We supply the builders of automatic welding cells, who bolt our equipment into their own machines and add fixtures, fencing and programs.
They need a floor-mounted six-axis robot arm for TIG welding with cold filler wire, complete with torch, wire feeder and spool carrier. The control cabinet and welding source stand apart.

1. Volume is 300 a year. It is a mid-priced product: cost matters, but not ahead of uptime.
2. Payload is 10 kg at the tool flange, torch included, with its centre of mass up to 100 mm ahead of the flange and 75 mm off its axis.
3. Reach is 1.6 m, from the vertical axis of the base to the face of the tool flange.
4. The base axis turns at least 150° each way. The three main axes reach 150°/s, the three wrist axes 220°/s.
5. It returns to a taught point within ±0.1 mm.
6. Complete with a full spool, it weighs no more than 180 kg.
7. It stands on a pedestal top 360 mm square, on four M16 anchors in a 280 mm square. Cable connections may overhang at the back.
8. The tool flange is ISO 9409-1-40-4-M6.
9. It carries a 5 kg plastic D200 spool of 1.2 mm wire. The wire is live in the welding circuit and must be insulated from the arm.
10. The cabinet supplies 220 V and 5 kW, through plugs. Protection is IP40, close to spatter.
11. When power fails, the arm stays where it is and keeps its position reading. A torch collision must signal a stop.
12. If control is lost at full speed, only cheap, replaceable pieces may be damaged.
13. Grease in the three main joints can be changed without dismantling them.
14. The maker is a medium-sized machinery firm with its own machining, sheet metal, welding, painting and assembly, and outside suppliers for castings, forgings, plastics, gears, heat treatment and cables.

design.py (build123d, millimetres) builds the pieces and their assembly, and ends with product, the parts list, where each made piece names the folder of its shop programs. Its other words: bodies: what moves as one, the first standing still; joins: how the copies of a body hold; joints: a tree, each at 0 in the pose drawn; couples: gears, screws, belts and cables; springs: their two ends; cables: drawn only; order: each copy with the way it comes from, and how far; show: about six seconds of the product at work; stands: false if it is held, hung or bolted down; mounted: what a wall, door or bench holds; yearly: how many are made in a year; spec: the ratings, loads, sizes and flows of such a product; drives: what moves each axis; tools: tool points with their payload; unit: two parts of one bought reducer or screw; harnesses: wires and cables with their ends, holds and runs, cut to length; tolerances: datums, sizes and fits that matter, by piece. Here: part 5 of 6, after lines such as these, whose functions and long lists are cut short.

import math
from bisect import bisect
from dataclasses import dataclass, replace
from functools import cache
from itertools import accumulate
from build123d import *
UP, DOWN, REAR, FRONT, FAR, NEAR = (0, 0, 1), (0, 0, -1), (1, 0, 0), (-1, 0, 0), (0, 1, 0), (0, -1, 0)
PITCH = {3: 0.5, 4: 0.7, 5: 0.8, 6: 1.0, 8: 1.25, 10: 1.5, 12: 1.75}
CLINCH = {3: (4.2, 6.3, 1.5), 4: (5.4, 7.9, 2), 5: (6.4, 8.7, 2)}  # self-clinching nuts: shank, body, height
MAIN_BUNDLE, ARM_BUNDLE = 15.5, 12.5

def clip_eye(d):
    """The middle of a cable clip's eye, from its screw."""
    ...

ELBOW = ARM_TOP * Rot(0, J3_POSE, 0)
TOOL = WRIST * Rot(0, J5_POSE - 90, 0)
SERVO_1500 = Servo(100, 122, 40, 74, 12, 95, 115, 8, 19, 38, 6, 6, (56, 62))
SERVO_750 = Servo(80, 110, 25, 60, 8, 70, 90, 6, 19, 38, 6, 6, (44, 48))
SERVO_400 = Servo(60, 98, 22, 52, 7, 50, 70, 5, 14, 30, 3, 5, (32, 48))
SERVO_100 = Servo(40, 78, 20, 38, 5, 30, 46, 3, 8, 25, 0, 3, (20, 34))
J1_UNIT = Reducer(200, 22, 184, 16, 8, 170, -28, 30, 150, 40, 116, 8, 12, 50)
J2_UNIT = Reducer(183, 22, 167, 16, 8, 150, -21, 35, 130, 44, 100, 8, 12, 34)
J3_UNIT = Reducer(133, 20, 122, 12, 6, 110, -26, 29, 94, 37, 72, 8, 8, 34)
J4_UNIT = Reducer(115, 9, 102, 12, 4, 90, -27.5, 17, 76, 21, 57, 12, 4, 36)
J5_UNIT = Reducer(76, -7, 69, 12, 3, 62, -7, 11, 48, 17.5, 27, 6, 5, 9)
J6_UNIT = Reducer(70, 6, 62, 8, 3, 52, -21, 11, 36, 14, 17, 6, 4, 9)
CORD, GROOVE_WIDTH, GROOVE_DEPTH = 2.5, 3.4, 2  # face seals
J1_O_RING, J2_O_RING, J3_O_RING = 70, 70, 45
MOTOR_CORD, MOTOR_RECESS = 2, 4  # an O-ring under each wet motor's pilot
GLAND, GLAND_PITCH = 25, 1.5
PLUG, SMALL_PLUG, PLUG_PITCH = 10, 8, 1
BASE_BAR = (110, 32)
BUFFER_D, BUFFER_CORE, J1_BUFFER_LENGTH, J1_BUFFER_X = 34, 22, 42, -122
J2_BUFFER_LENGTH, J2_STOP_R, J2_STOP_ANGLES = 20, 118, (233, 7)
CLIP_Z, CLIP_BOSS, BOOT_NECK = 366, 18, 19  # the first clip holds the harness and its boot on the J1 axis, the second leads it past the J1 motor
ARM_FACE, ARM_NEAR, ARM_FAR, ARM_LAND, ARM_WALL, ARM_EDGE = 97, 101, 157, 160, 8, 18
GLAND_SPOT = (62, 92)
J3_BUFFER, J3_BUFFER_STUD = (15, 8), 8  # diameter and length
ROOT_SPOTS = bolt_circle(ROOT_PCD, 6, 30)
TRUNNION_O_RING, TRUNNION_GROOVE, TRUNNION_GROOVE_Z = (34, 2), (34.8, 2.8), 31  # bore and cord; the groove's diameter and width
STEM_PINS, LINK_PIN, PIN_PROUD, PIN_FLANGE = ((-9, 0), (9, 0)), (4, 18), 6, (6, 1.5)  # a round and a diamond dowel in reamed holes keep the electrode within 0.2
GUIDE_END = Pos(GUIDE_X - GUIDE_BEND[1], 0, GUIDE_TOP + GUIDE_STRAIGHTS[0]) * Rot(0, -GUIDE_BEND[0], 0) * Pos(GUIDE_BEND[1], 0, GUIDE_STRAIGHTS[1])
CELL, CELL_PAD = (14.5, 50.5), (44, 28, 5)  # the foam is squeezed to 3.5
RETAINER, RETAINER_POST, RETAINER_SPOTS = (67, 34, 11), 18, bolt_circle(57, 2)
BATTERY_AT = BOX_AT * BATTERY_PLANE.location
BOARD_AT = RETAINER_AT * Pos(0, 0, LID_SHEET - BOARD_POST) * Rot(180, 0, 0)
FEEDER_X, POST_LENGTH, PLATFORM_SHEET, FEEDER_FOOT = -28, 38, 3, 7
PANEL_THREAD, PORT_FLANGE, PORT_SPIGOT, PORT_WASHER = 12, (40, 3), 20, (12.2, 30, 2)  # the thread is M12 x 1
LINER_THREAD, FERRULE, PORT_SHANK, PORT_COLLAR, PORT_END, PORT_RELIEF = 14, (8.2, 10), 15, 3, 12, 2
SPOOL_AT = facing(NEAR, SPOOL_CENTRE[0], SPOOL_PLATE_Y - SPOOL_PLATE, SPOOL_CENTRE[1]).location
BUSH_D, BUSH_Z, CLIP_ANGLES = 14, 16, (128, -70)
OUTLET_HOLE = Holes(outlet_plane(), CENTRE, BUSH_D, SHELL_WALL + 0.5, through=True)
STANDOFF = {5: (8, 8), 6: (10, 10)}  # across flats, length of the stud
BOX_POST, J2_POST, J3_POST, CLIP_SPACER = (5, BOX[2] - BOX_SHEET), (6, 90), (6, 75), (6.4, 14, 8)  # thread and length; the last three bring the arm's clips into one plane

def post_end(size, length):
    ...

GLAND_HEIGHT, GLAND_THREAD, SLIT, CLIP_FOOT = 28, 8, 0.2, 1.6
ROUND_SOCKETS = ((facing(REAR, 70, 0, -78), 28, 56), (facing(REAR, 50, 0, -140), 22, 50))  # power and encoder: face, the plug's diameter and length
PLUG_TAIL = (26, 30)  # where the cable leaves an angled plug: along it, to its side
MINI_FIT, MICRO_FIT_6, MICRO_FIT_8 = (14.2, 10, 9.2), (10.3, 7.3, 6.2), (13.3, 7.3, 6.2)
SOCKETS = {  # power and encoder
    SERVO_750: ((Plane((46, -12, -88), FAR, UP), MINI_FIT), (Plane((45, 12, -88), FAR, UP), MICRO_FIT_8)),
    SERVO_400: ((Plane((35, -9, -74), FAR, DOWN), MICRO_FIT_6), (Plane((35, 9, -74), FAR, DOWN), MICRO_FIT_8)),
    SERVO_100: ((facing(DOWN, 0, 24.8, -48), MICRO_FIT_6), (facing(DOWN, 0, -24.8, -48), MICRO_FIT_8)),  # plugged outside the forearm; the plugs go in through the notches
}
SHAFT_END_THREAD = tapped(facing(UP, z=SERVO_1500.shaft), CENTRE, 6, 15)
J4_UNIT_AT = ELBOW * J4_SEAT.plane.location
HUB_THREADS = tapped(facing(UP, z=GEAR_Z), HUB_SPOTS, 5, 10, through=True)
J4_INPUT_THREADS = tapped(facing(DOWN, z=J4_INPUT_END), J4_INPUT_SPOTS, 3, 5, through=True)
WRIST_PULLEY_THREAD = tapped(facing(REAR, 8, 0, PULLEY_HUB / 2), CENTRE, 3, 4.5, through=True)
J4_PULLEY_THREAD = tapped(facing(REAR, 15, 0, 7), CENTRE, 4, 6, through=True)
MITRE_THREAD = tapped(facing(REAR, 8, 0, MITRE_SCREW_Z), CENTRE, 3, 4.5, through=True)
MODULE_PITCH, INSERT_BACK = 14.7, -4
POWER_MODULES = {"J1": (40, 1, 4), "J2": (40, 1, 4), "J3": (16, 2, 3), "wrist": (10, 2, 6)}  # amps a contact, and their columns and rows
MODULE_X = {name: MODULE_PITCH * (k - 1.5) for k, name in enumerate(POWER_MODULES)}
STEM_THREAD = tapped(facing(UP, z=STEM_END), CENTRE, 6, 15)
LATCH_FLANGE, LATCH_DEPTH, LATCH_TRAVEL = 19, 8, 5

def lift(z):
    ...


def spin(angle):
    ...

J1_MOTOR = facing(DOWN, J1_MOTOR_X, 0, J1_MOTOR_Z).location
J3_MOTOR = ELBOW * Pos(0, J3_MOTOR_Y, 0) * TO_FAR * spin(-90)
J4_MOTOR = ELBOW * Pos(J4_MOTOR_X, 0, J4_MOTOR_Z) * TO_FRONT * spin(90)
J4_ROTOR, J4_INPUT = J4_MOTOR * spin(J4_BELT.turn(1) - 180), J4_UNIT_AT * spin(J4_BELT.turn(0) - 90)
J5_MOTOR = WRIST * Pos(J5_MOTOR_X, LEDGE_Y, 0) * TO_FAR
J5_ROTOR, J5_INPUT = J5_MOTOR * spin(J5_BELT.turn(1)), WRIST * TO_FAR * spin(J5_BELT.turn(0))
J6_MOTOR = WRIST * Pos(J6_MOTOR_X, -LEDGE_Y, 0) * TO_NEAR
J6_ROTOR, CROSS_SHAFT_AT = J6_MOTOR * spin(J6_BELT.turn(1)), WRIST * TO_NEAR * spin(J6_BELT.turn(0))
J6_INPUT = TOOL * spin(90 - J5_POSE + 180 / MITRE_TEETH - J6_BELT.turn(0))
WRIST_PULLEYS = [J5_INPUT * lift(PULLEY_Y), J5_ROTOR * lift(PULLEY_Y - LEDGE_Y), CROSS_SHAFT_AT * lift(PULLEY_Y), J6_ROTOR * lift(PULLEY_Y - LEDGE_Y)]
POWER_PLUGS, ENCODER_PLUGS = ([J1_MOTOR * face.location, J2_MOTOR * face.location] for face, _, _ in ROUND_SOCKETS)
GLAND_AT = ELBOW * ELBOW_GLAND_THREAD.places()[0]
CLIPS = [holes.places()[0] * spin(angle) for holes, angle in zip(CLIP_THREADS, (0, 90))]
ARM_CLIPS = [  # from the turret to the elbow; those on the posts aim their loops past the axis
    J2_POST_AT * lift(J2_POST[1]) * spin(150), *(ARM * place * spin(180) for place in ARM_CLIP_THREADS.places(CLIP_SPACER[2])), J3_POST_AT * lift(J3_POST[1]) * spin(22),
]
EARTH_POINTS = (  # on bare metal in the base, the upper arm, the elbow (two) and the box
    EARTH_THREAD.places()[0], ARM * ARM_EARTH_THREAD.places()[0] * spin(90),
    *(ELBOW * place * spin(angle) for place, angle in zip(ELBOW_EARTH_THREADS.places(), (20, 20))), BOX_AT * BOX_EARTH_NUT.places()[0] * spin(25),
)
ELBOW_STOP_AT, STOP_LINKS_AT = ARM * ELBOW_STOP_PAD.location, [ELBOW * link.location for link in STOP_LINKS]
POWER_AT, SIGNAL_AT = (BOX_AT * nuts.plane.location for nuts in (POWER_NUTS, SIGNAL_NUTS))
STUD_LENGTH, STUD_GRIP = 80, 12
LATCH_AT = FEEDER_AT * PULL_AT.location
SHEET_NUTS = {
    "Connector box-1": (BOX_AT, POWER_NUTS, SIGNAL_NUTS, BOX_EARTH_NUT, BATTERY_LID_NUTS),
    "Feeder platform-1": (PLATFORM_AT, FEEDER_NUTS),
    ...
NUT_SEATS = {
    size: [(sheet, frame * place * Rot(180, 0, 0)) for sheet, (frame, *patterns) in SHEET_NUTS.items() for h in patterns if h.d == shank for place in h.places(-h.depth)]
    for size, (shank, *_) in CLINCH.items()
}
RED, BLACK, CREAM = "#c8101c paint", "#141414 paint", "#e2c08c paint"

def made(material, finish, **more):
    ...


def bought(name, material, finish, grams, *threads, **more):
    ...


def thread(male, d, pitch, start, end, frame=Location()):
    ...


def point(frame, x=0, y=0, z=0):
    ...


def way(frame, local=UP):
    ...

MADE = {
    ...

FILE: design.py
    "J1 ring": made("structural steel S355", CREAM),
    "J2 ring": made("structural steel S355", CREAM),
    "J1 cable tube": made("steel C45", "bright steel"),
    "Centre gear": made("case-hardening steel 16MnCr5", "blackened steel"),
    "J1 pinion": made("case-hardening steel 16MnCr5", "blackened steel"),
    "J4 collar": made("steel C45", BLACK),
    "J4 cable tube": made("aluminium 6061-T6", "anodised aluminium"),
    "J4 pulley": made("aluminium 7075-T6", "anodised aluminium"),
    "Trunnion": made("steel C45", "blackened steel"),
    "Cross shaft": made("steel C45", "bright steel"),
    "J6 ring": made("steel C45", "blackened steel"),
    "Tool flange": made("steel C45", "blackened steel"),
    "J1 stop": made("mild steel S235", BLACK),
    "J3 stop block": made("steel C45", "blackened steel"),
    "Elbow lid": made("aluminium 6061-T6", RED),
    "J4 motor plate": made("aluminium 6061-T6", "aluminium"),
    "Torch link": made("aluminium 6061-T6", "anodised aluminium"),
    "Torch holder": made("aluminium 6061-T6", "anodised aluminium"),
    "Neck clamp": made("aluminium 6061-T6", "anodised aluminium"),
    "Guide clamp": made("aluminium 6061-T6", "anodised aluminium"),
    "Wire guide": made("brass C260", "brass"),
    "Elbow cover": made("ABS", "black plastic"),
    "Side cover": made("ABS", "black plastic"),
    "Side cover gasket": made("rubber NBR", "black rubber"),
    "Connector box": made("steel DC01", BLACK),
    "Battery lid": made("steel DC01", BLACK),
    "Battery retainer": made("steel DC01", "zinc steel"),
    "Battery board": made("FR4", "green"),
    "Shoulder hub cover": made("mild steel S235", RED),
    "Elbow hub cover": made("mild steel S235", RED),
    "Wrist motor plate": made("mild steel S235", "zinc steel"),
    "J4 motor slide": made("mild steel S235", "zinc steel"),
    "Feeder platform": made("steel DC01", BLACK),
    "Feeder tray": made("steel DC01", BLACK),
    "Feeder end": made("steel DC01", BLACK),
    "Feeder hood": made("steel DC01", BLACK),
    "Feeder door": made("steel DC01", BLACK),
    "Drive bracket": made("steel DC01", "zinc steel"),
    "Wire port": made("brass C360", "brass", threads=[thread(True, PANEL_THREAD, 1, -PORT_RELIEF, -PORT_SHANK), thread(True, LINER_THREAD, 1, PORT_COLLAR + PORT_RELIEF, PORT_END)]),
    "Spool plate": made("mild steel S235", BLACK),
    "Spool spindle": made("free-cutting steel 11SMnPb30", "zinc steel"),
    "Spool hub": made("acetal (POM)", "black plastic"),
    "Spool brake disc": made("mild steel S235", "zinc steel"),
    "Spool brake spring": made("spring steel", "spring steel"),
    "Spool case": made("ABS", "black plastic"),
    "Spool lid": made("ABS", "black plastic"),
    "Pinion end plate": made("alloy steel 42CrMo4", "blackened steel"),
    "J1 tube liner": made("acetal (POM)", "black plastic"),
    "Drive insulator": made("acetal (POM)", "black plastic"),
    "Port insulator": made("acetal (POM)", "black plastic"),
    "J4 bearing carrier": made("steel C45", "blackened steel"),
    "J4 hub": made("steel C45", "blackened steel"),
    "J1 buffer core": made("alloy steel 42CrMo4", "blackened steel"),
    "J2 buffer core": made("structural steel S355", "blackened steel"),
    "J3 stop link": made("structural steel S355", "blackened steel"),
}

SERVO = "AC servo motor {} W, 220 V, 3000 rpm, {} N m, {} mm flange, with shaft seal, 24 V holding brake {} N m and 17-bit absolute encoder"
LARGE_SERVO, J3_SERVO, J4_SERVO, WRIST_SERVO = (SERVO.format(*data) for data in ((1500, 4.8, 100, 8), (750, 2.4, 80, 3.2), (400, 1.27, 60, 1.5), (100, 0.32, 40, 0.35)))
J1_REDUCER = "hollow cycloidal reducer with main bearings and seal, 36 to 1, 490 N m"
J2_REDUCER = "cycloidal reducer with main bearings and seal, 161 to 1, 600 N m"
J3_REDUCER = "cycloidal reducer with main bearings and seal, 121 to 1, 245 N m"
J4_REDUCER = "strain wave reducer, hollow unit size 25 with crossed roller bearing, 50 to 1, 39 N m, bore 29"
J4_BEARING_NAME = "crossed roller bearing 70 x 100 x 13, sealed, 19.4 kN, static 27.7 kN"
J5_REDUCER = "strain wave reducer, flat sealed unit size 17 with crossed roller bearing, 100 to 1, 24 N m"
J6_REDUCER = "strain wave reducer, high-torque unit size 14 with crossed roller bearing, 80 to 1, 10 N m"
HUB_BEARING_NAME, FORK_BEARING_NAME = "thin section bearing 60 x 78 x 10, radial, 11.4 kN", "thin section bearing 50 x 65 x 7, radial, sealed, 6.1 kN"
SHAFT_BEARING_NAME = "ball bearing 698-2RS C3, 8 x 19 x 6, sealed and greased for life, 2.2 kN"  # C3, as both rings are pressed
POWER_CONNECTOR = "heavy-duty modular connector size 16B, bulkhead housing with two levers, earth and crimp contacts: 8 of 40 A, 6 of 16 A, 12 of 10 A, 250 V"
SIGNAL_CONNECTOR = "heavy-duty connector size 16A, screened bulkhead housing with one lever, D-sub insert with 50 crimp contacts, 50 V 3 A"
MOUNT = "robot torch collision mount with sprung stem and normally closed switch, 24 V"
TORCH = "TIG machine torch 250 A, straight, with collet, 2.4 mm electrode and ceramic cup"
WIRE_DRIVE = "wire feed drive, two rolls, with 24 V 30 W gear motor and encoder"
J1_BUFFER, J2_BUFFER = (f"polyurethane buffer sleeve {BUFFER_D} x {BUFFER_CORE} x {length}, 90 Shore A" for length in (J1_BUFFER_LENGTH, J2_BUFFER_LENGTH))
LATCH = "snap-in flush slide latch 18 x 38 with sprung bolt"
SERVO_SHAFT = SHAFT_END_THREAD.threads()
GREASE_PLUG = bought("screw plug DIN 908 M10 x 1", "steel", "zinc steel", 7, thread(True, PLUG, PLUG_PITCH, 0, -8))
TAPER_PLUG = bought("taper screw plug DIN 906 M8 x 1, coated with sealant", "steel", "zinc steel", 2, thread(True, SMALL_PLUG, PLUG_PITCH, 0, -8))

BOUGHT = {
    "Large servo motor": bought(LARGE_SERVO, "aluminium", BLACK, 4700, *(thread(True, d - 5, 1, 0, 10, face.location) for face, d, _ in ROUND_SOCKETS)),
    "Large servo rotor": bought(LARGE_SERVO, "steel", "bright steel", 1500, *SERVO_SHAFT),
    "J3 servo motor": bought(J3_SERVO, "aluminium", BLACK, 2500),
    "J3 servo rotor": bought(J3_SERVO, "steel", "bright steel", 850, *SERVO_SHAFT),
    "J4 servo motor": bought(J4_SERVO, "aluminium", BLACK, 1250),
    "J4 servo rotor": bought(J4_SERVO, "steel", "bright steel", 420),
    "Wrist servo motor": bought(WRIST_SERVO, "aluminium", BLACK, 560),
    "Wrist servo rotor": bought(WRIST_SERVO, "steel", "bright steel", 110),
    "J1 reducer case": bought(J1_REDUCER, "alloy steel", "blackened steel", 3600),
    "J1 reducer output": bought(J1_REDUCER, "alloy steel", "blackened steel", 7300, *J1_UNIT.output_threads.threads()),
    "J1 reducer input hub": bought(J1_REDUCER, "alloy steel", "bright steel", 1150, *HUB_THREADS.threads()),
    "J2 reducer case": bought(J2_REDUCER, "alloy steel", "blackened steel", 3100),
    "J2 reducer output": bought(J2_REDUCER, "alloy steel", "bright steel", 5600, *J2_UNIT.output_threads.threads()),
    "J2 input gear": bought(J2_REDUCER, "alloy steel", "blackened steel", 220),
    "J3 reducer case": bought(J3_REDUCER, "alloy steel", "blackened steel", 1500),
    "J3 reducer output": bought(J3_REDUCER, "alloy steel", "bright steel", 2400, *J3_UNIT.output_threads.threads()),
    "J3 input gear": bought(J3_REDUCER, "alloy steel", "blackened steel", 220),
    "J4 reducer housing": bought(J4_REDUCER, "alloy steel", "grey steel", 1428),
    "J4 reducer output": bought(J4_REDUCER, "bearing steel", "bright steel", 420, *J4_UNIT.output_threads.threads()),
    "J4 wave generator": bought(J4_REDUCER, "alloy steel", "bright steel", 200, *J4_INPUT_THREADS.threads()),
    "J5 reducer housing": bought(J5_REDUCER, "alloy steel", "grey steel", 290),
    "J5 reducer output": bought(J5_REDUCER, "bearing steel", "bright steel", 200, *J5_UNIT.output_threads.threads()),
    "J5 wave generator": bought(J5_REDUCER, "alloy steel", "bright steel", 60),
    "J6 reducer housing": bought(J6_REDUCER, "alloy steel", "blackened steel", 390),
    "J6 reducer output": bought(J6_REDUCER, "bearing steel", "bright steel", 100, *J6_UNIT.output_threads.threads()),
    "J6 wave generator": bought(J6_REDUCER, "alloy steel", "bright steel", 50),
    "Hub bearing outer ring": bought(HUB_BEARING_NAME, "bearing steel", "ground steel", 60),
    "Hub bearing inner ring": bought(HUB_BEARING_NAME, "bearing steel", "ground steel", 43),
    "J4 bearing outer ring": bought(J4_BEARING_NAME, "bearing steel", "ground steel", 220),
    "J4 bearing inner ring": bought(J4_BEARING_NAME, "bearing steel", "ground steel", 130),
    "J4 shim": bought("bearing spacer ring 70 x 78 x 1", "steel", "bright steel", 7),
    "Fork bearing outer ring": bought(FORK_BEARING_NAME, "bearing steel", "ground steel", 31),
    "Fork bearing inner ring": bought(FORK_BEARING_NAME, "bearing steel", "ground steel", 21),
    "Shaft bearing outer ring": bought(SHAFT_BEARING_NAME, "bearing steel", "ground steel", 5),
    "Shaft bearing inner ring": bought(SHAFT_BEARING_NAME, "bearing steel", "ground steel", 2.3),
    "Shaft shim": bought("bearing spacer ring 8 x 11.5 x 1", "steel", "bright steel", 0.4),
    "Cross shaft seal": bought("radial lip seal 8 x 16 x 7 NBR", "rubber NBR", "black rubber", 2),
    "Trunnion O-ring": {"bought": "ORING {}x{}".format(*TRUNNION_O_RING), "material": "rubber NBR"},
    "J1 shaft seal": bought("radial lip seal DIN 3760 45 x 62 x 8 NBR", "rubber NBR", "black rubber", 18),
    "J6 shaft seal": bought("radial lip seal 42 x 50 x 4 NBR", "rubber NBR", "black rubber", 4),
    "Large O-ring": {"bought": f"ORING {J1_O_RING}x{CORD}", "material": "rubber NBR"},
    "Small O-ring": {"bought": f"ORING {J3_O_RING}x{CORD}", "material": "rubber NBR"},
    **{f"J{k} case O-ring": {"bought": f"ORING {unit.o_ring}x{CORD}", "material": "rubber NBR"} for k, unit in ((1, J1_UNIT), (2, J2_UNIT), (3, J3_UNIT), (6, J6_UNIT))},
    "Large motor O-ring": {"bought": f"ORING {SERVO_1500.o_ring}x{MOTOR_CORD}", "material": "rubber NBR"},
    "J3 motor O-ring": {"bought": f"ORING {SERVO_750.o_ring}x{MOTOR_CORD}", "material": "rubber NBR"},
    "Large key": bought("parallel key DIN 6885 A 6 x 6 x 20", "steel C45", "bright steel", 5),
    "Small key": bought("parallel key DIN 6885 A 5 x 5 x 20", "steel C45", "bright steel", 4),
    **dict.fromkeys(("Pulley key", "Mitre key"), bought("parallel key DIN 6885 A 3 x 3 x 10", "steel C45", "bright steel", 0.7)),
    "J4 belt": bought("timing belt HTD 5M, 9 wide, endless, 265 long", "rubber", "black rubber", 9, flexible=True),
    "J5 belt": bought("timing belt HTD 3M, 9 wide, endless, 357 long", "rubber", "black rubber", 7, flexible=True),
    "J6 belt": bought("timing belt HTD 3M, 9 wide, endless, 264 long", "rubber", "black rubber", 5, flexible=True),
    "J4 motor pulley": bought("timing pulley HTD 5M, 24 teeth, 9 mm belt, bore 14, keyway", "aluminium 6061", "aluminium", 50, *J4_PULLEY_THREAD.threads()),
    "Wrist pulley": bought("timing pulley HTD 3M, 24 teeth, 9 mm belt, bore 8, keyway, without flanges", "aluminium 6061", "aluminium", 14, *WRIST_PULLEY_THREAD.threads()),
    "Wrist motor pulley": bought("timing pulley HTD 3M, 24 teeth, 9 mm belt, bore 8, keyway, two flanges", "aluminium 6061", "aluminium", 15, *WRIST_PULLEY_THREAD.threads()),
    "Mitre gear": bought("mitre bevel gear, module 1, 24 teeth, hardened, bore 8, keyway", "steel C45", "blackened steel", 23, *MITRE_THREAD.threads()),
    "J2 grease plug": GREASE_PLUG,
    "Plug sealing ring": bought("sealing ring DIN 7603 A 10 x 14 x 1", "copper", "copper", 0.6),
    **dict.fromkeys(("J1 grease plug", "J1 drain plug", "J3 grease plug", "Hub grease plug", "Wrist grease plug"), TAPER_PLUG),
    "Belt port plug": GREASE_PLUG,
    "J1 buffer": bought(J1_BUFFER, "polyurethane", "#9a9a2a plastic", 26),
    "J2 buffer": bought(J2_BUFFER, "polyurethane", "#9a9a2a plastic", 12),
    "J3 buffer": bought("polyurethane stop buffer {} x {} with stud M4, 90 Shore A".format(*J3_BUFFER), "polyurethane", "black plastic", 5, thread(True, 4, PITCH[4], 0, -J3_BUFFER_STUD)),
    "Hose tie": bought("cable tie 200 x 4", "PA6", "black plastic", 1, flexible=True),
    "Cable gland": bought("split cable gland M25 x 1.5, nylon, in two halves for cables with plugs", "PA6", "black plastic", 17, thread(True, GLAND, GLAND_PITCH, 0, -GLAND_THREAD)),
    "J1 boot": bought("cable boot, bell 41 with a wiping lip, neck 15.5, slit along one side", "silicone", "black rubber", 9),
    "Harness clip": bought(f"cushioned cable clip {BOOT_NECK} mm, M5", "steel", "black rubber", 9),
    "Loop clip": bought(f"cushioned cable clip {ARM_BUNDLE:.0f} mm, M5", "steel", "black rubber", 8),
    "Arm clip": bought(f"cushioned cable clip {ARM_BUNDLE:.0f} mm, M6", "steel", "black rubber", 8),
    "Arm clip spacer": bought("steel spacer {1} x {0} x {2}".format(*CLIP_SPACER), "steel", "zinc steel", 8),
    "Power plug": bought("angled servo power plug M23, 6 pins", "zinc", "#26341f paint", 110, thread(False, 23, 1, 0, 10)),
    "Encoder plug": bought("angled encoder plug M17, 7 pins, screened", "zinc", "#26341f paint", 60, thread(False, 17, 1, 0, 10)),
    "Power connector housing": bought(POWER_CONNECTOR, "aluminium", BLACK, 150),
    "Power connector insert": bought(POWER_CONNECTOR, "PC", "grey plastic", 130),
    "Signal connector housing": bought(SIGNAL_CONNECTOR, "aluminium", BLACK, 75),
    "Signal connector insert": bought(SIGNAL_CONNECTOR, "PC", "grey plastic", 40),
    **{
        name: bought(f"hexagon standoff M{size} x {length}, male and female", "steel", "zinc steel", grams, thread(True, size, PITCH[size], 0, -STANDOFF[size][1]), *post_end(size, length).threads())
        for name, (size, length), grams in (("Box post", BOX_POST, 26), ("J2 clip post", J2_POST, 60), ("J3 clip post", J3_POST, 50))
    },
    "Retainer post": bought(f"nylon hexagon standoff M3 x {RETAINER_POST}", "PA6", "white plastic", 0.4, thread(False, 3, PITCH[3], 0, RETAINER_POST)),
    "Cell pad": bought("self-adhesive foam pad {} x {} x {}".format(*CELL_PAD), "foam", "black foam", 0.8),
    "Encoder cell": bought("lithium cell ER14505, 3.6 V 2.4 Ah, primary, sleeved, with leads", "cell", "blue plastic", 19),
    "Board standoff": {"bought": "STANDOFF M3x6"},
    **{f"M{size} clinch nut": {"bought": f"CLINCH M{size}"} for size in CLINCH},
    "Flange pin": {"bought": "ISO2338 6x12"},
    "Link pin": {"bought": "ISO2338 4x18"},
    "Link diamond pin": bought(f"flanged diamond locating pin {LINK_PIN[0]}, shank p6, hardened and ground", "tool steel", "ground steel", 1.6),
    "Collision mount": bought(MOUNT, "aluminium", "aluminium", 520, *STEM_THREAD.threads()),
    "Collision switch": bought(MOUNT, "PA6", "black plastic", 25),
    "Mount boot": bought("dust boot of the collision mount", "rubber NBR", "black rubber", 20),
    "Torch body": bought(TORCH, "glass-filled phenolic", "#e6e0c4 plastic", 190),
    "Torch handle": bought(TORCH, "PA6", "#1c1c1e plastic", 170),
    "Torch collet": bought(TORCH, "copper", "copper", 8),
    "Electrode": bought(TORCH, "tungsten", "grey steel", 13),
    "Gas cup": bought(TORCH, "alumina", "#f0a0c4 plastic", 8),
    "Guide tip": bought("cold wire guide tip M5, bore 2", "copper", "copper", 5, thread(True, 5, PITCH[5], 0, -5)),
    "Liner connector": bought("wire liner quick connector M5", "brass", "nickel", 10, thread(True, 5, PITCH[5], 0, -5)),
    "Platform spacer": bought(f"aluminium spacer 16 x 6.4 x {POST_LENGTH}", "aluminium", BLACK, 17),
    "Feeder spacer": bought(f"insulating spacer 16 x 8.2 x {FEEDER_FOOT}", "PA6-GF30", "black plastic", 1.4),
    **dict.fromkeys(("Feeder screw bush", "Drive screw bush"), bought("insulating shoulder bush for M5, 8 x 8, flange 13 x 2", "PA6-GF30", "black plastic", 0.6)),
    **dict.fromkeys(("Feeder washer", "Drive washer", "J5 output washer"), {"bought": "ISO7089 M5"}),
    "J4 slide washer": {"bought": "ISO7089 M6"},
    "Wrist plate washer": {"bought": "ISO7089 M4"},
    "Toothed washer": bought("toothed washer DIN 6798 A 3.2", "spring steel", "zinc steel", 0.06),
    "Earth washer": bought("toothed washer DIN 6798 A 5.3", "spring steel", "zinc steel", 0.25),
    "Forearm earth washer": bought("toothed washer DIN 6798 A 4.3", "spring steel", "zinc steel", 0.14),
    "Port washer": bought("insulating washer 12.2 x 30 x 2", "phenolic laminate", "brown plastic", 1.6),
    "Wire drive": bought(WIRE_DRIVE, "aluminium", "dark grey paint", 900),
    "Feed roll": bought(WIRE_DRIVE, "tool steel", "bright steel", 75),
    "Inch button": bought("panel push button M12, momentary, 24 V 2 A", "PA6", "#8c1c1c plastic", 6, thread(True, PANEL_THREAD, 1, 0, -10)),
    "Feeder socket": bought("M12 panel socket, 8 pins with solder cups, 30 V 2 A", "brass", "nickel", 18, thread(True, PANEL_THREAD, 1, 0, -10)),
    "Panel nut": bought("panel nut M12 x 1", "brass", "nickel", 2, thread(False, PANEL_THREAD, 1, 0, 3)),
    "Fixed hinge leaf": bought("butt hinge 36 x 32", "steel", BLACK, 9),
    "Door hinge leaf": bought("butt hinge 36 x 32", "steel", BLACK, 8),
    "Door latch": bought(LATCH, "PA6", "black plastic", 3),
    "Door latch bolt": bought(LATCH, "acetal (POM)", "black plastic", 1.5),
    "Spool plate stud": {"bought": f"ROD M8x{STUD_LENGTH}"},
    "Spool plate nut": {"bought": "ISO4032 M8", "finish": "blackened steel"},
    "Spool washer": {"bought": "ISO7089 M12"},
    "Spool nut": {"bought": "ISO7040 M12"},
    "Wire spool": bought("welding wire 1.2 mm on a D200 spool, 5 kg", "steel", "copper", 5300),
    "Outlet bush": bought("snap-in nylon wire guide bush 14, with a push-in collet for an 8 mm liner", "PA6", "white plastic", 8),
    "Case clip": bought("spring clip for case rims, 4 mm", "PA6", "black plastic", 14),
}

SCREWS = {  # standard and count; the earth screws have toothed washers, all others but those in plastics go in with thread lock, and those of reducers and stops are class 12.9
    "J1 output screw": ("ISO4762 M12x35", 8), "J1 stop screw": ("ISO4762 M10x55", 2), "Box screw": ("ISO4762 M5x10", 4), "Earth screw": ("ISO4762 M5x10", 5), "Power connector screw": ("ISO4762 M4x10", 4),
    "Signal connector screw": ("ISO4762 M3x10", 4), "Post clip screw": ("ISO4762 M6x10", 2), "Arm clip screw": ("ISO4762 M6x20", 2), "J4 hub screw": ("ISO4762 M4x16", 12),
    "Battery lid screw": ("ISO7380 M3x6", 4), "Retainer post screw": ("ISO7380 M3x8", 2), "Retainer screw": ("ISO7380 M3x8", 2), "Board screw": ("ISO7380 M3x6", 2),
    "Centre gear screw": ("ISO4762 M5x16", 6), "J1 case screw": ("ISO4762 M8x55", 16), "Pinion screw with thread lock": ("ISO4762 M6x16", 1), "J1 motor screw": ("ISO4762 M8x25", 4),
    "J2 case screw": ("ISO4762 M8x40", 16), "Input gear screw with thread lock": ("ISO4762 M6x45", 2), "J2 motor screw": ("ISO4762 M8x25", 4),
    "J1 buffer screw": ("ISO4762 M10x80", 1), "J3 stop link screw": ("ISO7380 M6x25", 2), "Spool case screw": ("ISO7380 M4x6", 2),
    "Clip screw": ("ISO4762 M5x10", 2), "J2 output screw": ("ISO4762 M12x35", 8), "J3 output screw": ("ISO4762 M8x25", 8), "Hub cover screw": ("ISO7380 M4x8", 12),
    "J3 stop screw": ("ISO4762 M6x30", 2), "J3 case screw": ("ISO4762 M6x30", 12), "J3 motor screw": ("ISO4762 M6x18", 4), "Elbow cover screw": ("ISO4762 M4x12", 6),
    "J4 case screw": ("ISO4762 M4x25", 12), "J4 pulley screw": ("ISO4762 M3x20", 6), "J4 pulley set screw": ("ISO4026 M4x5", 1), "J4 motor screw": ("ISO4762 M5x16", 4),
    "J4 slide screw": ("ISO4762 M6x20", 2), "Forearm earth screw": ("ISO4762 M4x10", 1), "Link set screw": ("ISO4026 M4x10", 1),
    "J4 plate screw": ("ISO10642 M4x10", 3), "Elbow lid screw": ("ISO4762 M5x16", 6), "Collar screw": ("ISO4762 M4x16", 12), "J4 tube screw": ("ISO4762 M3x10", 3),
    "Forearm screw": ("ISO4762 M6x30", 6), "J5 case screw": ("ISO4762 M3x12", 12), "Wrist motor screw": ("ISO4762 M3x8", 8), "Wrist plate screw": ("ISO4762 M4x12", 8),
    "Pulley set screw": ("ISO4026 M3x4", 4), "Side cover screw": ("ISO4762 M3x10", 14), "J5 output screw": ("ISO4762 M5x16", 6), "Trunnion screw": ("ISO4762 M3x25", 4),
    "Mitre set screw": ("ISO4026 M3x4", 2), "J6 case screw": ("ISO4762 M3x16", 8), "Flange screw": ("ISO4762 M4x12", 6), "Mount screw": ("ISO4762 M6x16", 4),
    "Link screw": ("ISO4762 M6x30", 1), "Swivel screw": ("ISO4762 M3x16", 8), "Swivel centre screw": ("ISO4762 M4x16", 1), "Torch set screw": ("ISO4026 M6x8", 1),
    "Clamp screw": ("ISO4762 M3x12", 4), "Neck screw": ("ISO4762 M4x8", 2), "Guide screw": ("ISO4762 M4x8", 2), "Platform screw": ("ISO4762 M6x50", 4),
    "Feeder screw": ("ISO4762 M5x20", 4), "Bracket screw": ("ISO7380 M4x8", 4), "Wire drive screw": ("ISO4762 M5x20", 3), "Hood screw": ("ISO7380 M3x6", 6),
    "Hinge screw": ("ISO7380 M3x6", 8), "Feeder end screw": ("ISO7380 M3x6", 4), "Spool plate screw": ("ISO4762 M8x16", 1), "Spindle screw": ("ISO4762 M12x20", 1), "Spool lid screw": ("ISO7380 M4x10", 1),
}
BLACK_SCREWS = ("Torch set screw", "Clamp screw", "Neck screw", "Guide screw", "Spool plate screw", "Spool lid screw")
COUNTS = {name: count for name, (_, count) in SCREWS.items()} | {"Box post": 4, "Platform spacer": 4, "Feeder spacer": 4, "Panel nut": 4, "J1 grease plug": 3, "Hub grease plug": 4}
COUNTS |= {"Earth washer": 5, "Arm clip": 4, "Shaft shim": 3, "J5 output washer": 6, "Wrist plate washer": 8, "Toothed washer": 4, "Feeder screw bush": 4, "Feeder washer": 4, "Drive screw bush": 3, "Drive washer": 3}
COUNTS |= dict.fromkeys(("J2 buffer", "J2 buffer core", "Plug sealing ring", "Large motor O-ring", "J3 stop link", "J3 buffer", "Retainer post", "Encoder cell", "Board standoff", "J2 grease plug", "J3 grease plug", "Large servo motor", "Power plug", "Encoder plug", "Wrist servo motor", "Wrist motor plate", "Side cover", "Side cover gasket", "Shaft bearing outer ring", "Shaft bearing inner ring", "Wire port", "Port insulator", "Port washer", "Feeder end", "Arm clip spacer", "J4 slide washer", "Wrist grease plug", "Fixed hinge leaf", "Door hinge leaf", "Spool plate stud", "Spool plate nut", "Case clip"), 2)


def copies(text):
    """Copies by name: "Pin" is all pins, "Pin-2" one, "Pin-1..4" four."""
    found = []
    for item in text.split(", "):
        name, _, numbers = item.rpartition("-")
        if item.startswith("@"):
            found.append(item)
        elif numbers[0].isdigit():
            first, _, last = numbers.partition("..")
            found += [f"{name}-{k}" for k in range(int(first), int(last or first) + 1)]
        else:
            found += [f"{item}-{k + 1}" for k in range(COUNTS.get(item, 1))]
    return found


CLINCH_NUTS = {f"M{size} clinch nut-{k}": seat for size, seats in NUT_SEATS.items() for k, seat in enumerate(seats, 1)}

BODIES = {
    "base": "Base",
    "turret": "Turret, J1 shaft seal, Hub bearing outer ring, J1 reducer case, J1 ring, J1 case screw, Large servo motor, J1 motor screw, J1 grease plug, J2 reducer case, J2 ring, J2 case screw, "
    "J2 motor screw, J2 grease plug, Power plug, Encoder plug, J1 boot, Harness clip, Loop clip, Clip screw, J2 clip post, Arm clip-1, Post clip screw-1, Spool plate, Spool plate stud, Spool plate nut, Spool plate screw, Spool case, "
    "J1 case O-ring, J2 case O-ring, Large motor O-ring, Plug sealing ring, J1 buffer, J1 buffer core, J1 buffer screw, J2 buffer, J2 buffer core, "
    "Spool case screw, Spool spindle, Spindle screw, Spool brake disc, Spool brake spring, Spool washer, Spool nut, Spool lid, Spool lid screw, Outlet bush, Case clip",
    "J1 input": "J1 reducer input hub, Hub bearing inner ring, Centre gear, Centre gear screw",
    "J1 rotor": "Large servo rotor-1, Large key-1, J1 pinion, Pinion end plate, Pinion screw with thread lock",
    "J2 rotor": "Large servo rotor-2, Large key-2, J2 input gear, Input gear screw with thread lock-1",
    "upper arm": "Upper arm, J2 reducer output, J3 reducer output, Large O-ring-2, Small O-ring, J2 output screw, J3 output screw, Hub grease plug, Shoulder hub cover, Elbow hub cover, Hub cover screw, "
    "Earth screw-2, Earth washer-2, Arm clip spacer, Arm clip-2..3, Arm clip screw, J3 stop block, J3 stop screw",
    "elbow": "Elbow housing, Cable gland, Earth screw-3..4, J3 case O-ring, J3 motor O-ring, J3 reducer case, J3 case screw, J3 servo motor, J3 motor screw, J3 grease plug, Belt port plug, Elbow cover, Elbow cover screw, J4 reducer housing, "
    "Earth washer-3..4, J3 stop link, J3 stop link screw, J3 buffer, J3 clip post, Arm clip-4, Post clip screw-2, J4 bearing carrier, J4 bearing outer ring, J4 collar, Collar screw, "
    "J4 case screw, J4 belt, J4 servo motor, J4 motor plate, J4 motor screw, J4 motor slide, J4 plate screw, J4 slide washer, J4 slide screw, Elbow lid, Elbow lid screw, Platform spacer, Feeder platform, "
    "Platform screw, Hose tie, Feeder spacer, Feeder screw bush, Feeder washer, Drive insulator, Drive screw bush, Drive washer, Port insulator, Port washer, "
    "Feeder tray, Feeder end, Feeder end screw, Feeder screw, Drive bracket, Bracket screw, Wire drive, Wire drive screw, Wire port, Inch button, Feeder socket, Panel nut, Feeder hood, Hood screw, Fixed hinge leaf, Hinge screw-1..4",
    "J3 rotor": "J3 servo rotor, Large key-3, J3 input gear, Input gear screw with thread lock-2",
    "J4 input": "J4 wave generator, J4 pulley, J4 pulley screw",
    "J4 rotor": "J4 servo rotor, Small key, J4 motor pulley, J4 pulley set screw",
    "forearm": "Forearm, J4 reducer output, J4 shim, J4 bearing inner ring, J4 hub, J4 hub screw, J4 cable tube, J4 tube screw, Forearm screw, Forearm earth screw, Forearm earth washer, "
    "J5 reducer housing, J5 case screw, Wrist servo motor, Wrist motor plate, Wrist motor screw, Wrist plate washer, Wrist plate screw, J5 belt, J6 belt, Side cover gasket, Side cover, Side cover screw, Fork bearing outer ring",
    "J5 input": "J5 wave generator, Wrist pulley-1, Pulley key-1, Pulley set screw-1",
    "J5 rotor": "Wrist servo rotor-1, Wrist motor pulley-1, Pulley key-2, Pulley set screw-2",
    "wrist": "Wrist body, J5 reducer output, J5 output screw, Fork bearing inner ring, Trunnion, Trunnion screw, Shaft bearing outer ring, J6 reducer housing, J6 ring, J6 shaft seal, J6 case screw, "
    "J5 output washer, Wrist grease plug, Trunnion O-ring, Cross shaft seal, J6 case O-ring",
    "cross shaft": "Cross shaft, Shaft bearing inner ring, Shaft shim-1..2, Mitre gear-1, Mitre key-1, Mitre set screw-1, Wrist pulley-2, Pulley key-3, Pulley set screw-3",
    "J6 rotor": "Wrist servo rotor-2, Wrist motor pulley-2, Pulley key-4, Pulley set screw-4",
    "J6 input": "J6 wave generator, Shaft shim-3, Mitre gear-2, Mitre key-2, Mitre set screw-2",
    "flange": "Tool flange, J6 reducer output, Flange screw, Flange pin, Collision mount, Collision switch, Mount boot, Mount screw, Torch link, Link pin, Link diamond pin, Link set screw, Link screw, Torch holder, Swivel screw, "
    "Swivel centre screw, Torch set screw, Torch body, Torch handle, Torch collet, Electrode, Gas cup, Neck clamp, Guide clamp, Clamp screw, Neck screw, Guide screw, Wire guide, Guide tip, Liner connector",
    "feed roll": "Feed roll",
    "feeder door": "Feeder door, Door hinge leaf, Hinge screw-5..8, Door latch",
    "door latch": "Door latch bolt",
    "spool": "Spool hub, Wire spool",
}


def hinge(name, on, frame, axis=UP, moves=None, **more):
    return {"name": name, "type": "hinge", "on": on, "moves": moves or name, "at": point(frame), "axis": way(frame, axis), **more}


def put(text, direction=None, travel=0, **more):
    return {"put": copies(text), **({"from": list(direction), "travel": travel} if direction else {}), **more}


def group(name, *steps):
    return {"group": name, "steps": list(steps)}


def with_nuts(sheet):
    return group(sheet.lower(), put(sheet), *(put(copy, way(place), 5) for copy, (on, place) in CLINCH_NUTS.items() if on == sheet))


OUT, BACK, ACROSS = way(TOOL), way(TOOL, DOWN), way(TOOL, REAR)


def wrist_motor(name, k, outward, inward):
    return group(
        name, put(f"Wrist servo motor-{k}, Wrist servo rotor-{k}"), put(f"Wrist motor plate-{k}", outward, 35), put(f"Wrist motor screw-{4 * k - 3}..{4 * k}", inward, 110),
        put(f"Pulley key-{2 * k}", way(WRIST_PULLEYS[2 * k - 1], FAR), 10), put(f"Wrist motor pulley-{k}", outward, 30), put(f"Pulley set screw-{2 * k}", way(WRIST_PULLEYS[2 * k - 1], REAR), 40),
    )


ORDER = [
    *map(with_nuts, SHEET_NUTS),
    *(group(f"earth screw {k}", put(f"Earth screw-{k}"), put(f"Earth washer-{k}", way(place, DOWN), 12)) for k, place in enumerate(EARTH_POINTS, 1)),
    group("forearm earth screw", put("Forearm earth screw"), put("Forearm earth washer", FAR, 12)),
    *(group(f"plate screw {k}", put(f"Wrist plate screw-{k}"), put(f"Wrist plate washer-{k}", inward, 14)) for k, inward in enumerate(4 * [NEAR] + 4 * [FAR], 1)),
    group("J1 buffer", put("J1 buffer core"), put("J1 buffer", DOWN, 45)),
    *(group(f"J3 stop {k}", put(f"J3 stop link-{k}"), put(f"J3 buffer-{k}", way(place, NEAR), 15)) for k, place in enumerate(STOP_LINKS_AT, 1)),
    put("Base"), put("J1 cable tube", UP, 60), put("J1 tube liner", UP, 160), put("Large O-ring-1", UP, 230),
    group("J1 reducer", put("J1 reducer case, J1 reducer output, J1 reducer input hub"), put("Centre gear", UP, 40), put("Centre gear screw", UP, 50), put("Hub bearing outer ring, Hub bearing inner ring", UP, 20), put("J1 ring", UP, 110)),
    group(
        "turret", put("Turret"), put("J2 buffer core", FAR, 75), put("J2 buffer", FAR, 30), put("J1 shaft seal", DOWN, 80), put("J1 case O-ring", DOWN, 25),
        put("@J1 reducer", DOWN, 70), put("J1 case screw", DOWN, 90), put("@J1 buffer", DOWN, 90), put("J1 buffer screw", DOWN, 110),
    ),
    put("@turret", UP, 230), put("J1 output screw", DOWN, 170),  # with the base on an open stand
    put("J1 stop", REAR, 90), put("J1 stop screw", UP, 70),
    group("J1 servo", put("Large servo motor-1, Large servo rotor-1"), put("Large key-1", way(J1_MOTOR, REAR), 20), put("J1 pinion", DOWN, 45), put("Pinion end plate", DOWN, 20), put("Pinion screw with thread lock", DOWN, 30)),
    put("Large motor O-ring-1", UP, 20), put("@J1 servo", UP, 80), put("J1 motor screw", UP, 190), put("J1 drain plug", FAR, 25), put("J1 grease plug", UP, 25),
    put("J2 case O-ring", FAR, 70), put("J2 reducer case, J2 reducer output", FAR, 80), put("J2 ring", FAR, 40), put("J2 case screw", FAR, 70),
    group("J2 servo", put("Large servo motor-2, Large servo rotor-2"), put("Large key-2", DOWN, 20), put("J2 input gear", FAR, 45), put("Input gear screw with thread lock-1", FAR, 55)),
    put("Large motor O-ring-2", NEAR, 20), put("@J2 servo", NEAR, 100), put("J2 motor screw", NEAR, 190), put("Plug sealing ring", NEAR, 30), put("J2 grease plug", NEAR, 30),
    group("upper arm", put("Upper arm"), put("Large O-ring-2, Small O-ring", NEAR, 20), put("J3 stop block", NEAR, 30), put("J3 stop screw", NEAR, 45)),
    put("@upper arm", FAR, 60), put("J2 output screw", FAR, 100),
    group("J3 servo", put("J3 servo motor, J3 servo rotor"), put("Large key-3", UP, 20), put("J3 input gear", FAR, 45), put("Input gear screw with thread lock-2", FAR, 55)),
    group("J4 reducer", put("J4 reducer housing, J4 reducer output, J4 wave generator"), put("J4 pulley", REAR, 20), put("J4 pulley screw", REAR, 30)),
    group(
        "J4 servo", put("J4 servo motor, J4 servo rotor"), put("Small key", way(J4_ROTOR, REAR), 20), put("J4 motor pulley", FRONT, 40), put("J4 pulley set screw", way(J4_ROTOR, REAR), 30),
        put("J4 motor plate", FRONT, 45), put("J4 motor screw", REAR, 140), put("J4 motor slide", FAR, 10), put("J4 plate screw", FAR, 20),
    ),
    group(
        "elbow", put("Elbow housing"), put("@J3 stop 1", FAR, 25), put("@J3 stop 2", FAR, 25), put("J3 stop link screw", FAR, 35),
        put("J3 case O-ring", FAR, 70), put("J3 reducer case, J3 reducer output", FAR, 70), put("J3 case screw", FAR, 60),
        put("J3 grease plug", NEAR, 140), put("J3 motor O-ring", NEAR, 140), put("@J3 servo", NEAR, 210),
        put("J3 motor screw", NEAR, 160), put("@J4 reducer", FRONT, 70), put("J4 bearing carrier", FRONT, 20), put("J4 case screw", FRONT, 40),
        # With the lid off and the motor at the foot of its slots, the belt is 14 slack and goes over the flange; the motor is then drawn up and clamped
        put("@J4 servo", UP, 110), put("J4 belt", in_place="threaded"), put("J4 slide washer", NEAR, 140), put("J4 slide screw", NEAR, 160),
        put("Belt port plug", FRONT, 40), put("J4 shim", FRONT, 10), put("J4 bearing outer ring, J4 bearing inner ring", FRONT, 10), put("J4 collar", FRONT, 40), put("Collar screw", FRONT, 40),
        put("J4 hub", FRONT, 30), put("J4 hub screw", FRONT, 45), put("J4 cable tube", FRONT, 110), put("J4 tube screw", FRONT, 25),
    ),
    put("@elbow", NEAR, 40), put("J3 output screw", FAR, 90), put("Hub grease plug", FAR, 70),
    # No press force crosses the balls: the pulley's bearing goes onto the shaft by its inner ring, and with it into the trunnion by its outer ring;
    # the gear's bearing goes in under a sleeve that bears on both rings, while shaft and trunnion stand on a stepped anvil
    group("cross shaft", put("Cross shaft"), put("Shaft bearing outer ring-2, Shaft bearing inner ring-2", NEAR, 30)),
    group(
        "trunnion", put("Trunnion"), put("Fork bearing outer ring, Fork bearing inner ring", FAR, 35), put("Trunnion O-ring", FAR, 15), put("Cross shaft seal", NEAR, 20),
        put("@cross shaft", NEAR, 55), put("Shaft bearing outer ring-1, Shaft bearing inner ring-1", FAR, 25),
        put("Shaft shim-1", FAR, 25), put("Mitre key-1", way(CROSS_SHAFT_AT, FAR), 10), put("Mitre gear-1", FAR, 25),
        put("Mitre set screw-1", way(CROSS_SHAFT_AT, REAR), 35), put("Shaft shim-2", NEAR, 30), put("Pulley key-3", way(CROSS_SHAFT_AT, FAR), 10),
        put("Wrist pulley-2", NEAR, 30), put("Pulley set screw-3", way(CROSS_SHAFT_AT, REAR), 35),
    ),
    group("J5 reducer", put("J5 reducer housing, J5 reducer output, J5 wave generator"), put("Pulley key-1", way(J5_INPUT, FAR), 10), put("Wrist pulley-1", FAR, 30), put("Pulley set screw-1", way(J5_INPUT, REAR), 45)),
    group(
        "J6 reducer", put("J6 reducer housing, J6 reducer output, J6 wave generator"), put("Shaft shim-3", BACK, 25),
        put("Mitre key-2", way(J6_INPUT, FAR), 10), put("Mitre gear-2", BACK, 25), put("Mitre set screw-2", way(J6_INPUT, REAR), 40),
    ),
    wrist_motor("J5 servo", 1, FAR, NEAR), wrist_motor("J6 servo", 2, NEAR, FAR),
    group("tool flange", put("Tool flange"), put("Flange pin", OUT, 15)),
    group(
        "forearm", put("Forearm"), put("Wrist body", FRONT, 110), put("@J5 reducer", FAR, 45), put("J5 case screw", FAR, 40), put("J5 output washer", NEAR, 110), put("J5 output screw", NEAR, 110),
        put("@trunnion", NEAR, 65), put("Trunnion screw", NEAR, 55), put("J6 case O-ring", OUT, 35), put("@J6 reducer", OUT, 55), put("J6 ring", OUT, 20), put("J6 case screw", OUT, 35),
        put("J6 shaft seal", OUT, 15), put("@tool flange", OUT, 20), put("Flange screw", OUT, 35), put("Wrist grease plug", BACK, 20),
    ),
    put("@forearm", FRONT, 30), *(put(f"Forearm screw-{k}", path=[[-54, 0, 0], way(J4_UNIT_AT, (*spot, 0))]) for k, spot in enumerate(ROOT_SPOTS, 1)),
    put("Power plug-1, Encoder plug-1", REAR, 20), put("Power plug-2", path=[[0, 0, -11], [-70, -70, 0]]), put("Encoder plug-2", path=[[0, 0, -11], [0, -70, 0]]),
    put("Shoulder hub cover, Elbow hub cover", FAR, 20), put("Hub cover screw", FAR, 25), put("J2 clip post, J3 clip post", FAR, 20),
    # The Arm and Forearm harnesses are laid and earthed here, with base, elbow and forearm open; boot, clips and gland then close round them
    put("@earth screw 2", FAR, 20), put("@earth screw 3", NEAR, 160), put("@earth screw 4", NEAR, 160), put("@forearm earth screw", NEAR, 30), put("@earth screw 1", REAR, 20),
    put("J1 boot", UP, 15), put("Harness clip", UP, 20), put("Clip screw-1", NEAR, 140), put("Loop clip", REAR, 40), put("Clip screw-2", REAR, 40),
    put("Arm clip spacer", FAR, 10), put("Arm clip", FAR, 20), put("Arm clip screw, Post clip screw", FAR, 30), put("Cable gland", FAR, 25),
    put("@J6 servo", NEAR, 125), *(put(f"@plate screw {k}", NEAR, 40) for k in range(5, 9)), put("J6 belt", in_place="threaded"),
    put("@J5 servo", FAR, 125), *(put(f"@plate screw {k}", FAR, 40) for k in range(1, 5)), put("J5 belt", in_place="threaded"),
    put("Elbow lid", UP, 20), put("Elbow lid screw", UP, 40),
    group(
        "connector", put("@connector box-1"), put("Power connector housing, Power connector insert", REAR, 20), put("Signal connector housing, Signal connector insert", REAR, 40),
        put("Power connector screw, Signal connector screw", REAR, 45), put("@earth screw 5", FRONT, 80),
    ),
    put("Box post", REAR, 20), put("@connector", REAR, 80), put("Box screw", REAR, 20),
    group("retainer", put("Battery retainer"), put("Board standoff", way(BATTERY_AT), 20), put("Battery board", way(BOARD_AT), 10), put("Board screw", way(BOARD_AT), 15)),
    group(
        "cells", put("Battery lid"), put("Cell pad", way(BOARD_AT), 10), put("Retainer post", way(BOARD_AT), 10), put("Retainer post screw", way(BATTERY_AT), 15), put("Encoder cell", way(BOARD_AT), 25),
        put("@retainer", way(BOARD_AT), 20), put("Retainer screw", way(BOARD_AT), 25),
    ),
    put("@cells", way(BATTERY_AT), 45), put("Toothed washer", way(BATTERY_AT), 10), put("Battery lid screw", way(BATTERY_AT), 15),
    put("Elbow cover", NEAR, 40), put("Elbow cover screw", NEAR, 70),
    put("Side cover gasket-1", FAR, 30), put("Side cover-1", FAR, 30), put("Side cover screw-1..7", FAR, 35),
    put("Side cover gasket-2", NEAR, 30), put("Side cover-2", NEAR, 30), put("Side cover screw-8..14", NEAR, 35),
    put("Platform spacer", UP, 20), put("@feeder platform-1", UP, 40), put("Platform screw", UP, 60), put("Hose tie", in_place="tied"), put("Feeder spacer", UP, 15),
    group(
        "feeder", put("@feeder tray-1"), put("@feeder end-1", UP, 25), put("@feeder end-2", UP, 25), put("Feeder end screw", DOWN, 15),
        put("Port insulator-1", FRONT, 10), put("Wire port-1, Inch button", FRONT, 30), put("Port washer-1", REAR, 25), put("Panel nut-1..2", REAR, 25),
        put("Port insulator-2", REAR, 10), put("Wire port-2, Feeder socket", REAR, 30), put("Port washer-2", FRONT, 25), put("Panel nut-3..4", FRONT, 25),
        put("@drive bracket-1", UP, 30), put("Bracket screw", DOWN, 20), put("Drive insulator", NEAR, 100), put("Wire drive, Feed roll", NEAR, 140),
        put("Drive screw bush", NEAR, 100), put("Drive washer", NEAR, 100), put("Wire drive screw", NEAR, 100),
    ),
    put("@feeder", UP, 20), put("Feeder screw bush", UP, 20), put("Feeder washer", UP, 20), put("Feeder screw", UP, 30),
    put("@feeder hood-1", FAR, 110), put("Hood screw-1..4", UP, 15), put("Hood screw-5..6", FAR, 15),
    group("door", put("@feeder door-1"), put("Door latch, Door latch bolt", NEAR, 15, turn={"at": point(LATCH_AT, y=-LATCH_FLANGE), "axis": REAR, "angle": 90})),
    put("@door", path=[[0, 0, 6], [0, -60, 0]]), put("Fixed hinge leaf-1, Door hinge leaf-1", UP, 15), put("Fixed hinge leaf-2, Door hinge leaf-2", UP, 15), put("Hinge screw", UP, 20),
    put("Spool plate stud", NEAR, 25),
    group("spool carrier", put("Spool plate"), put("Spool case", NEAR, 20), put("Spool case screw", NEAR, 75), put("Spool spindle", NEAR, 70), put("Spindle screw", FAR, 35)),
    put("@spool carrier", NEAR, 110), put("Spool plate nut", NEAR, 95), put("Spool plate screw", NEAR, 90),
    put("Spool hub", NEAR, 105), put("Wire spool", NEAR, 100), put("Spool brake disc", NEAR, 45), put("Spool brake spring", NEAR, 40), put("Spool washer", NEAR, 25), put("Spool nut", NEAR, 25),
    put("Spool lid", NEAR, 70), put("Spool lid screw", NEAR, 20), put("Outlet bush", way(SPOOL_AT * OUTLET_HOLE.plane.location), 15),
    *(put(f"Case clip-{k + 1}", way(SPOOL_AT * spin(angle), REAR), 15) for k, angle in enumerate(CLIP_ANGLES)),
    put("Collision mount, Collision switch", OUT, 20), put("Mount screw", OUT, 115), put("Mount boot", OUT, 40),
    group(
        "torch bracket", put("Torch link"), put("Link pin, Link diamond pin", BACK, 15), put("Link set screw", NEAR, 20), put("Torch holder", FAR, 30), put("Swivel screw, Swivel centre screw", NEAR, 30),
        put("Torch body, Torch handle, Torch collet, Electrode, Gas cup", BACK, 160), put("Torch set screw", NEAR, 15), put("Neck clamp", OUT, 105), put("Neck screw", way(TOOL, FRONT), 15),
    ),
    put("@torch bracket", OUT, 15), put("Link screw", OUT, 45),
    group("wire guide", put("Wire guide"), put("Guide clamp", BACK, 85), put("Guide screw", ACROSS, 15), put("Guide tip", way(TOOL * GUIDE_END), 12), put("Liner connector", BACK, 12)),
    put("@wire guide", NEAR, 40), put("Clamp screw", NEAR, 25),
]


# ---------------------------------------------------------------- wiring


def end(on, by, frame, z=0, out=UP, **more):
    return {"on": on, "by": by, "at": point(frame, z=z), "out": way(frame, out), "row": way(frame, REAR if out in (UP, DOWN) else UP), **more}


def hold(by, frame, along=UP, **more):
    return {"by": by, "at": point(frame), "along": way(frame, along), **more}


def servo_ends(*axes):
    """Each servo's power and encoder plug."""
    ends = {}
    for k, frames in enumerate(zip(POWER_PLUGS, ENCODER_PLUGS), 1):
        for kind, by, frame in zip(("power", "encoder"), ("M23 6", "M17 7"), frames):
            ends[f"J{k} {kind}"] = end(f"Large servo motor-{k}", by, frame * Pos(-PLUG_TAIL[1], 0), PLUG_TAIL[0], FRONT, drawn=f"{kind.capitalize()} plug-{k}")
    small = (("J3 servo motor-1", J3_MOTOR, SERVO_750), ("J4 servo motor-1", J4_MOTOR, SERVO_400), ("Wrist servo motor-1", J5_MOTOR, SERVO_100), ("Wrist servo motor-2", J6_MOTOR, SERVO_100))
    for k, (motor, frame, servo) in enumerate(small, 3):
        for kind, (mouth, size) in zip(("power", "encoder"), SOCKETS[servo]):
            ends[f"J{k} {kind}"] = end(motor, {MINI_FIT: "Mini-Fit 2x3", MICRO_FIT_6: "Micro-Fit 2x3", MICRO_FIT_8: "Micro-Fit 2x4"}[size], frame * mouth.location)
    return {name: plug | {"keyed": "by a marker sleeve"} for name, plug in ends.items() if name.startswith(axes)}


PHASES = (("AWG16", 7.5), ("AWG16", 7.5), ("AWG20", 4), ("AWG24", 2.5), ("AWG24", 1), ("AWG24", 1))  # wire and rated amps of J1 to J6
PHASE_CORES, BRAKE_CORES = (("U", "red"), ("V", "white"), ("W", "black"), ("PE", "green-yellow")), (("BRAKE+", "brown"), ("BRAKE-", "blue"))
ENCODER_PINS = (("5V", "brown", 0.12), ("0V", "white", 0.12), ("SD+", "green", 0.03), ("SD-", "yellow", 0.03), ("SCREEN", "screen", 0), ("BAT+", "pink", 0.001), ("BAT-", "grey", 0.001))
# Where an axis's phases, brake and encoder end: the plug, and the pins before theirs. At the base the phases have a connector of their own;
# the signal connector has five pins for each encoder with its screen, eight free ones, and then the brakes
SIGNAL_PINS, BRAKE_PINS = 5, 38
BASE_PHASES = (("J1", 0), ("J2", 0), ("J3", 0), ("wrist", 0), ("wrist", 4), ("wrist", 8))
AT_BASE = {k: ((f"{module} module", before), ("signal", BRAKE_PINS + 2 * (k - 1)), ("jackets", len(ENCODER_PINS) * (k - 1))) for k, (module, before) in enumerate(BASE_PHASES, 1)}
AT_SERVO = {k: ((f"J{k} power", 0), (f"J{k} power", 4), (f"J{k} encoder", 0)) for k in range(1, 7)}
AT_ELBOW = {k: tuple((f"{plug} link", before) for plug, before in AT_SERVO[k]) for k in (5, 6)}  # parted to change the J4 belt or the forearm; J5 and J6 are then set to their zero marks again
LINK_SPOTS = {5: ((-24, 84), (-9, 80)), 6: ((-21, 96), (7, 80))}  # y and z in the elbow


def elbow_plugs(other, out):
    return {
        name: {"by": by, "at": point(ELBOW, 2, *spot), "out": out, "row": FAR, "body": "elbow", "mates": f"{other}.{name}", "keyed": "by a marker sleeve"}
        for k in AT_ELBOW for (name, _), by, spot in zip(AT_ELBOW[k][1:], ("Micro-Fit 2x3", "Micro-Fit 2x4"), LINK_SPOTS[k])
    }


def earth_end(screw, size, frame, wires):
    """A ring for 0.5 to 1.5 mm2 on one wire at a chain's end; one for 2.5 to 4 mm2 where it takes two."""
    return end(screw, f"ring M{size}", frame, out=REAR, mm2=(1.5, 4)[wires - 1])


def earth_wires(*pins):
    """From link to link. A ring on the way takes both wires, so that no screw that is undone breaks the chain."""
    return [["PE", a, b, "AWG16 PTFE flex green-yellow"] for a, b in zip(pins, pins[1:])]


def contact(plug, n):
    """In the M23 plugs of J1 and J2 the leading earth contact, which is bonded to the shell, has place 3; phase W takes 4 there."""
    places = {3: 4, 4: 3} if plug in ("J1 power", "J2 power") else {}
    return f"{plug}.{places.get(n, n)}"


def servo_wires(k, start, finish):
    """Three phases, earth, and the brake's pair."""
    return [
        ["PE" if net == "PE" else f"J{k} {net}", contact(first, before + n), contact(last, after + n), f"{size} PTFE flex 600 V {colour}", amps * (net != "PE")]
        for cores, (size, amps), (first, before), (last, after) in zip((PHASE_CORES, BRAKE_CORES), (PHASES[k - 1], ("AWG24", 0.7)), start[k], finish[k])
        for n, (net, colour) in enumerate(cores, 1)
    ]


def encoder_net(k, net):
    return net if net.startswith("BAT") else f"J{k} {net}"


def encoder_cable(k, start, finish):
    """Supply, data and the cells' back-up, each a twisted pair, under one screen that has a pin of its own in every plug."""
    (first, before), (last, after) = start[k][2], finish[k][2]
    cores = [[encoder_net(k, net), str(before + n), str(after + n), colour, amps] for n, (net, colour, amps) in enumerate(ENCODER_PINS, 1)]
    return {"kind": "3x2x0.14 screened twisted pair robot cable", "d": 4, "from": first, "to": last, "cores": cores}


def encoder_tails(k):
    """Jacket and screen end close behind the signal connector; the pairs go on, still twisted, to it and to the cells."""
    pins = [f"signal.{SIGNAL_PINS * (k - 1) + n}" for n in range(1, SIGNAL_PINS + 1)] + [f"cells.{2 * k - 1}", f"cells.{2 * k}"]
    return [[encoder_net(k, net), f"jackets.{AT_BASE[k][2][1] + n}", pin, f"AWG26 PTFE flex {colour.replace('screen', 'black')}", amps] for n, (pin, (net, colour, amps)) in enumerate(zip(pins, ENCODER_PINS), 1)]


# The Arm harness is made and tested on the bench, and goes on from the turret. Its base contacts go down the J1 liner loose, and are then loaded
# into the inserts. Its other end is clipped along the far face of the upper arm; the small plugs go one by one through the elbow's open M25 hole,
# and the split gland is closed round it last. At J1 its wires lie loose in the liner. At J2 and J3 it bends in a loop square to the axis, and is not twisted.
SLEEVE = "sleeve"  # closed glass sleeving with a silicone jacket, 4 kV, proof against spatter: on every wire outside the castings
LOOP_Y = ARM_LAND + CLIP_SPACER[2] + clip_eye(ARM_BUNDLE)[2]
ARM_HARNESS = {
    "name": "Arm",
    "after": "@earth screw 1",
    "ends": {
        **{
            f"{name} module": end("Power connector housing-1", f"heavy-duty {columns * rows}", POWER_AT * Pos(MODULE_X[name], 0), INSERT_BACK, DOWN, drawn="Power connector insert-1", amps=amps, fitted_in_place=True, keyed="by its place in the frame")
            for name, (amps, columns, rows) in POWER_MODULES.items()
        },
        "insert earth": end("Power connector insert-1", "ferrule", POWER_AT * Pos(-39, 0), INSERT_BACK, DOWN),  # the frame's own earth terminal, which makes first and breaks last
        "signal": end("Signal connector housing-1", "D-sub 50", SIGNAL_AT, INSERT_BACK, DOWN, drawn="Signal connector insert-1", amps=3, fitted_in_place=True),
        "jackets": {"by": "strip", "at": point(SIGNAL_AT, z=INSERT_BACK - 24), "along": FRONT},
        "cells": {"board": "Battery board-1", "ref": "J3"},
        **{f"{link} earth": earth_end(f"Earth screw-{k}", 5, EARTH_POINTS[k - 1], wires) for link, k, wires in (("base", 1, 2), ("arm", 2, 2), ("elbow", 3, 1), ("box", 5, 2))},
        **servo_ends("J1", "J2", "J3", "J4"),
        **elbow_plugs("Forearm", REAR),
    },
    "holds": {
        "base bar": {"tie": "Base-1", "at": [BASE_BAR[0], 0, BASE_BAR[1] + MAIN_BUNDLE / 2], "along": FRONT},
        "power": {"at": point(POWER_AT, z=-50), "along": FRONT},
        "clip 1": hold("J1 boot-1", lift(CLIP_Z), after="Clip screw-1"),
        "clip 2": hold("Loop clip-1", CLIPS[1] * Pos(clip_eye(ARM_BUNDLE)), FAR, after="Clip screw-2"),
        "gland": hold("Cable gland-1", GLAND_AT * lift(GLAND_HEIGHT - 6), after="Cable gland-1"),
        **{f"arm clip {k}": hold(f"Arm clip-{k}", place * Pos(clip_eye(ARM_BUNDLE)), FAR, after="Arm clip screw-1") for k, place in enumerate(ARM_CLIPS, 1)},
        "shoulder": {"at": [24, -68, 368], "along": [0.2, 0, -1]},
        "drum": {"at": [112, 88, 356], "along": [0.9, 0.1, -0.4]},
        "elbow": {"at": point(ELBOW, GLAND_SPOT[0] - 2, 40, GLAND_SPOT[1]), "along": [-0.2, -0.98, 0]},
    },
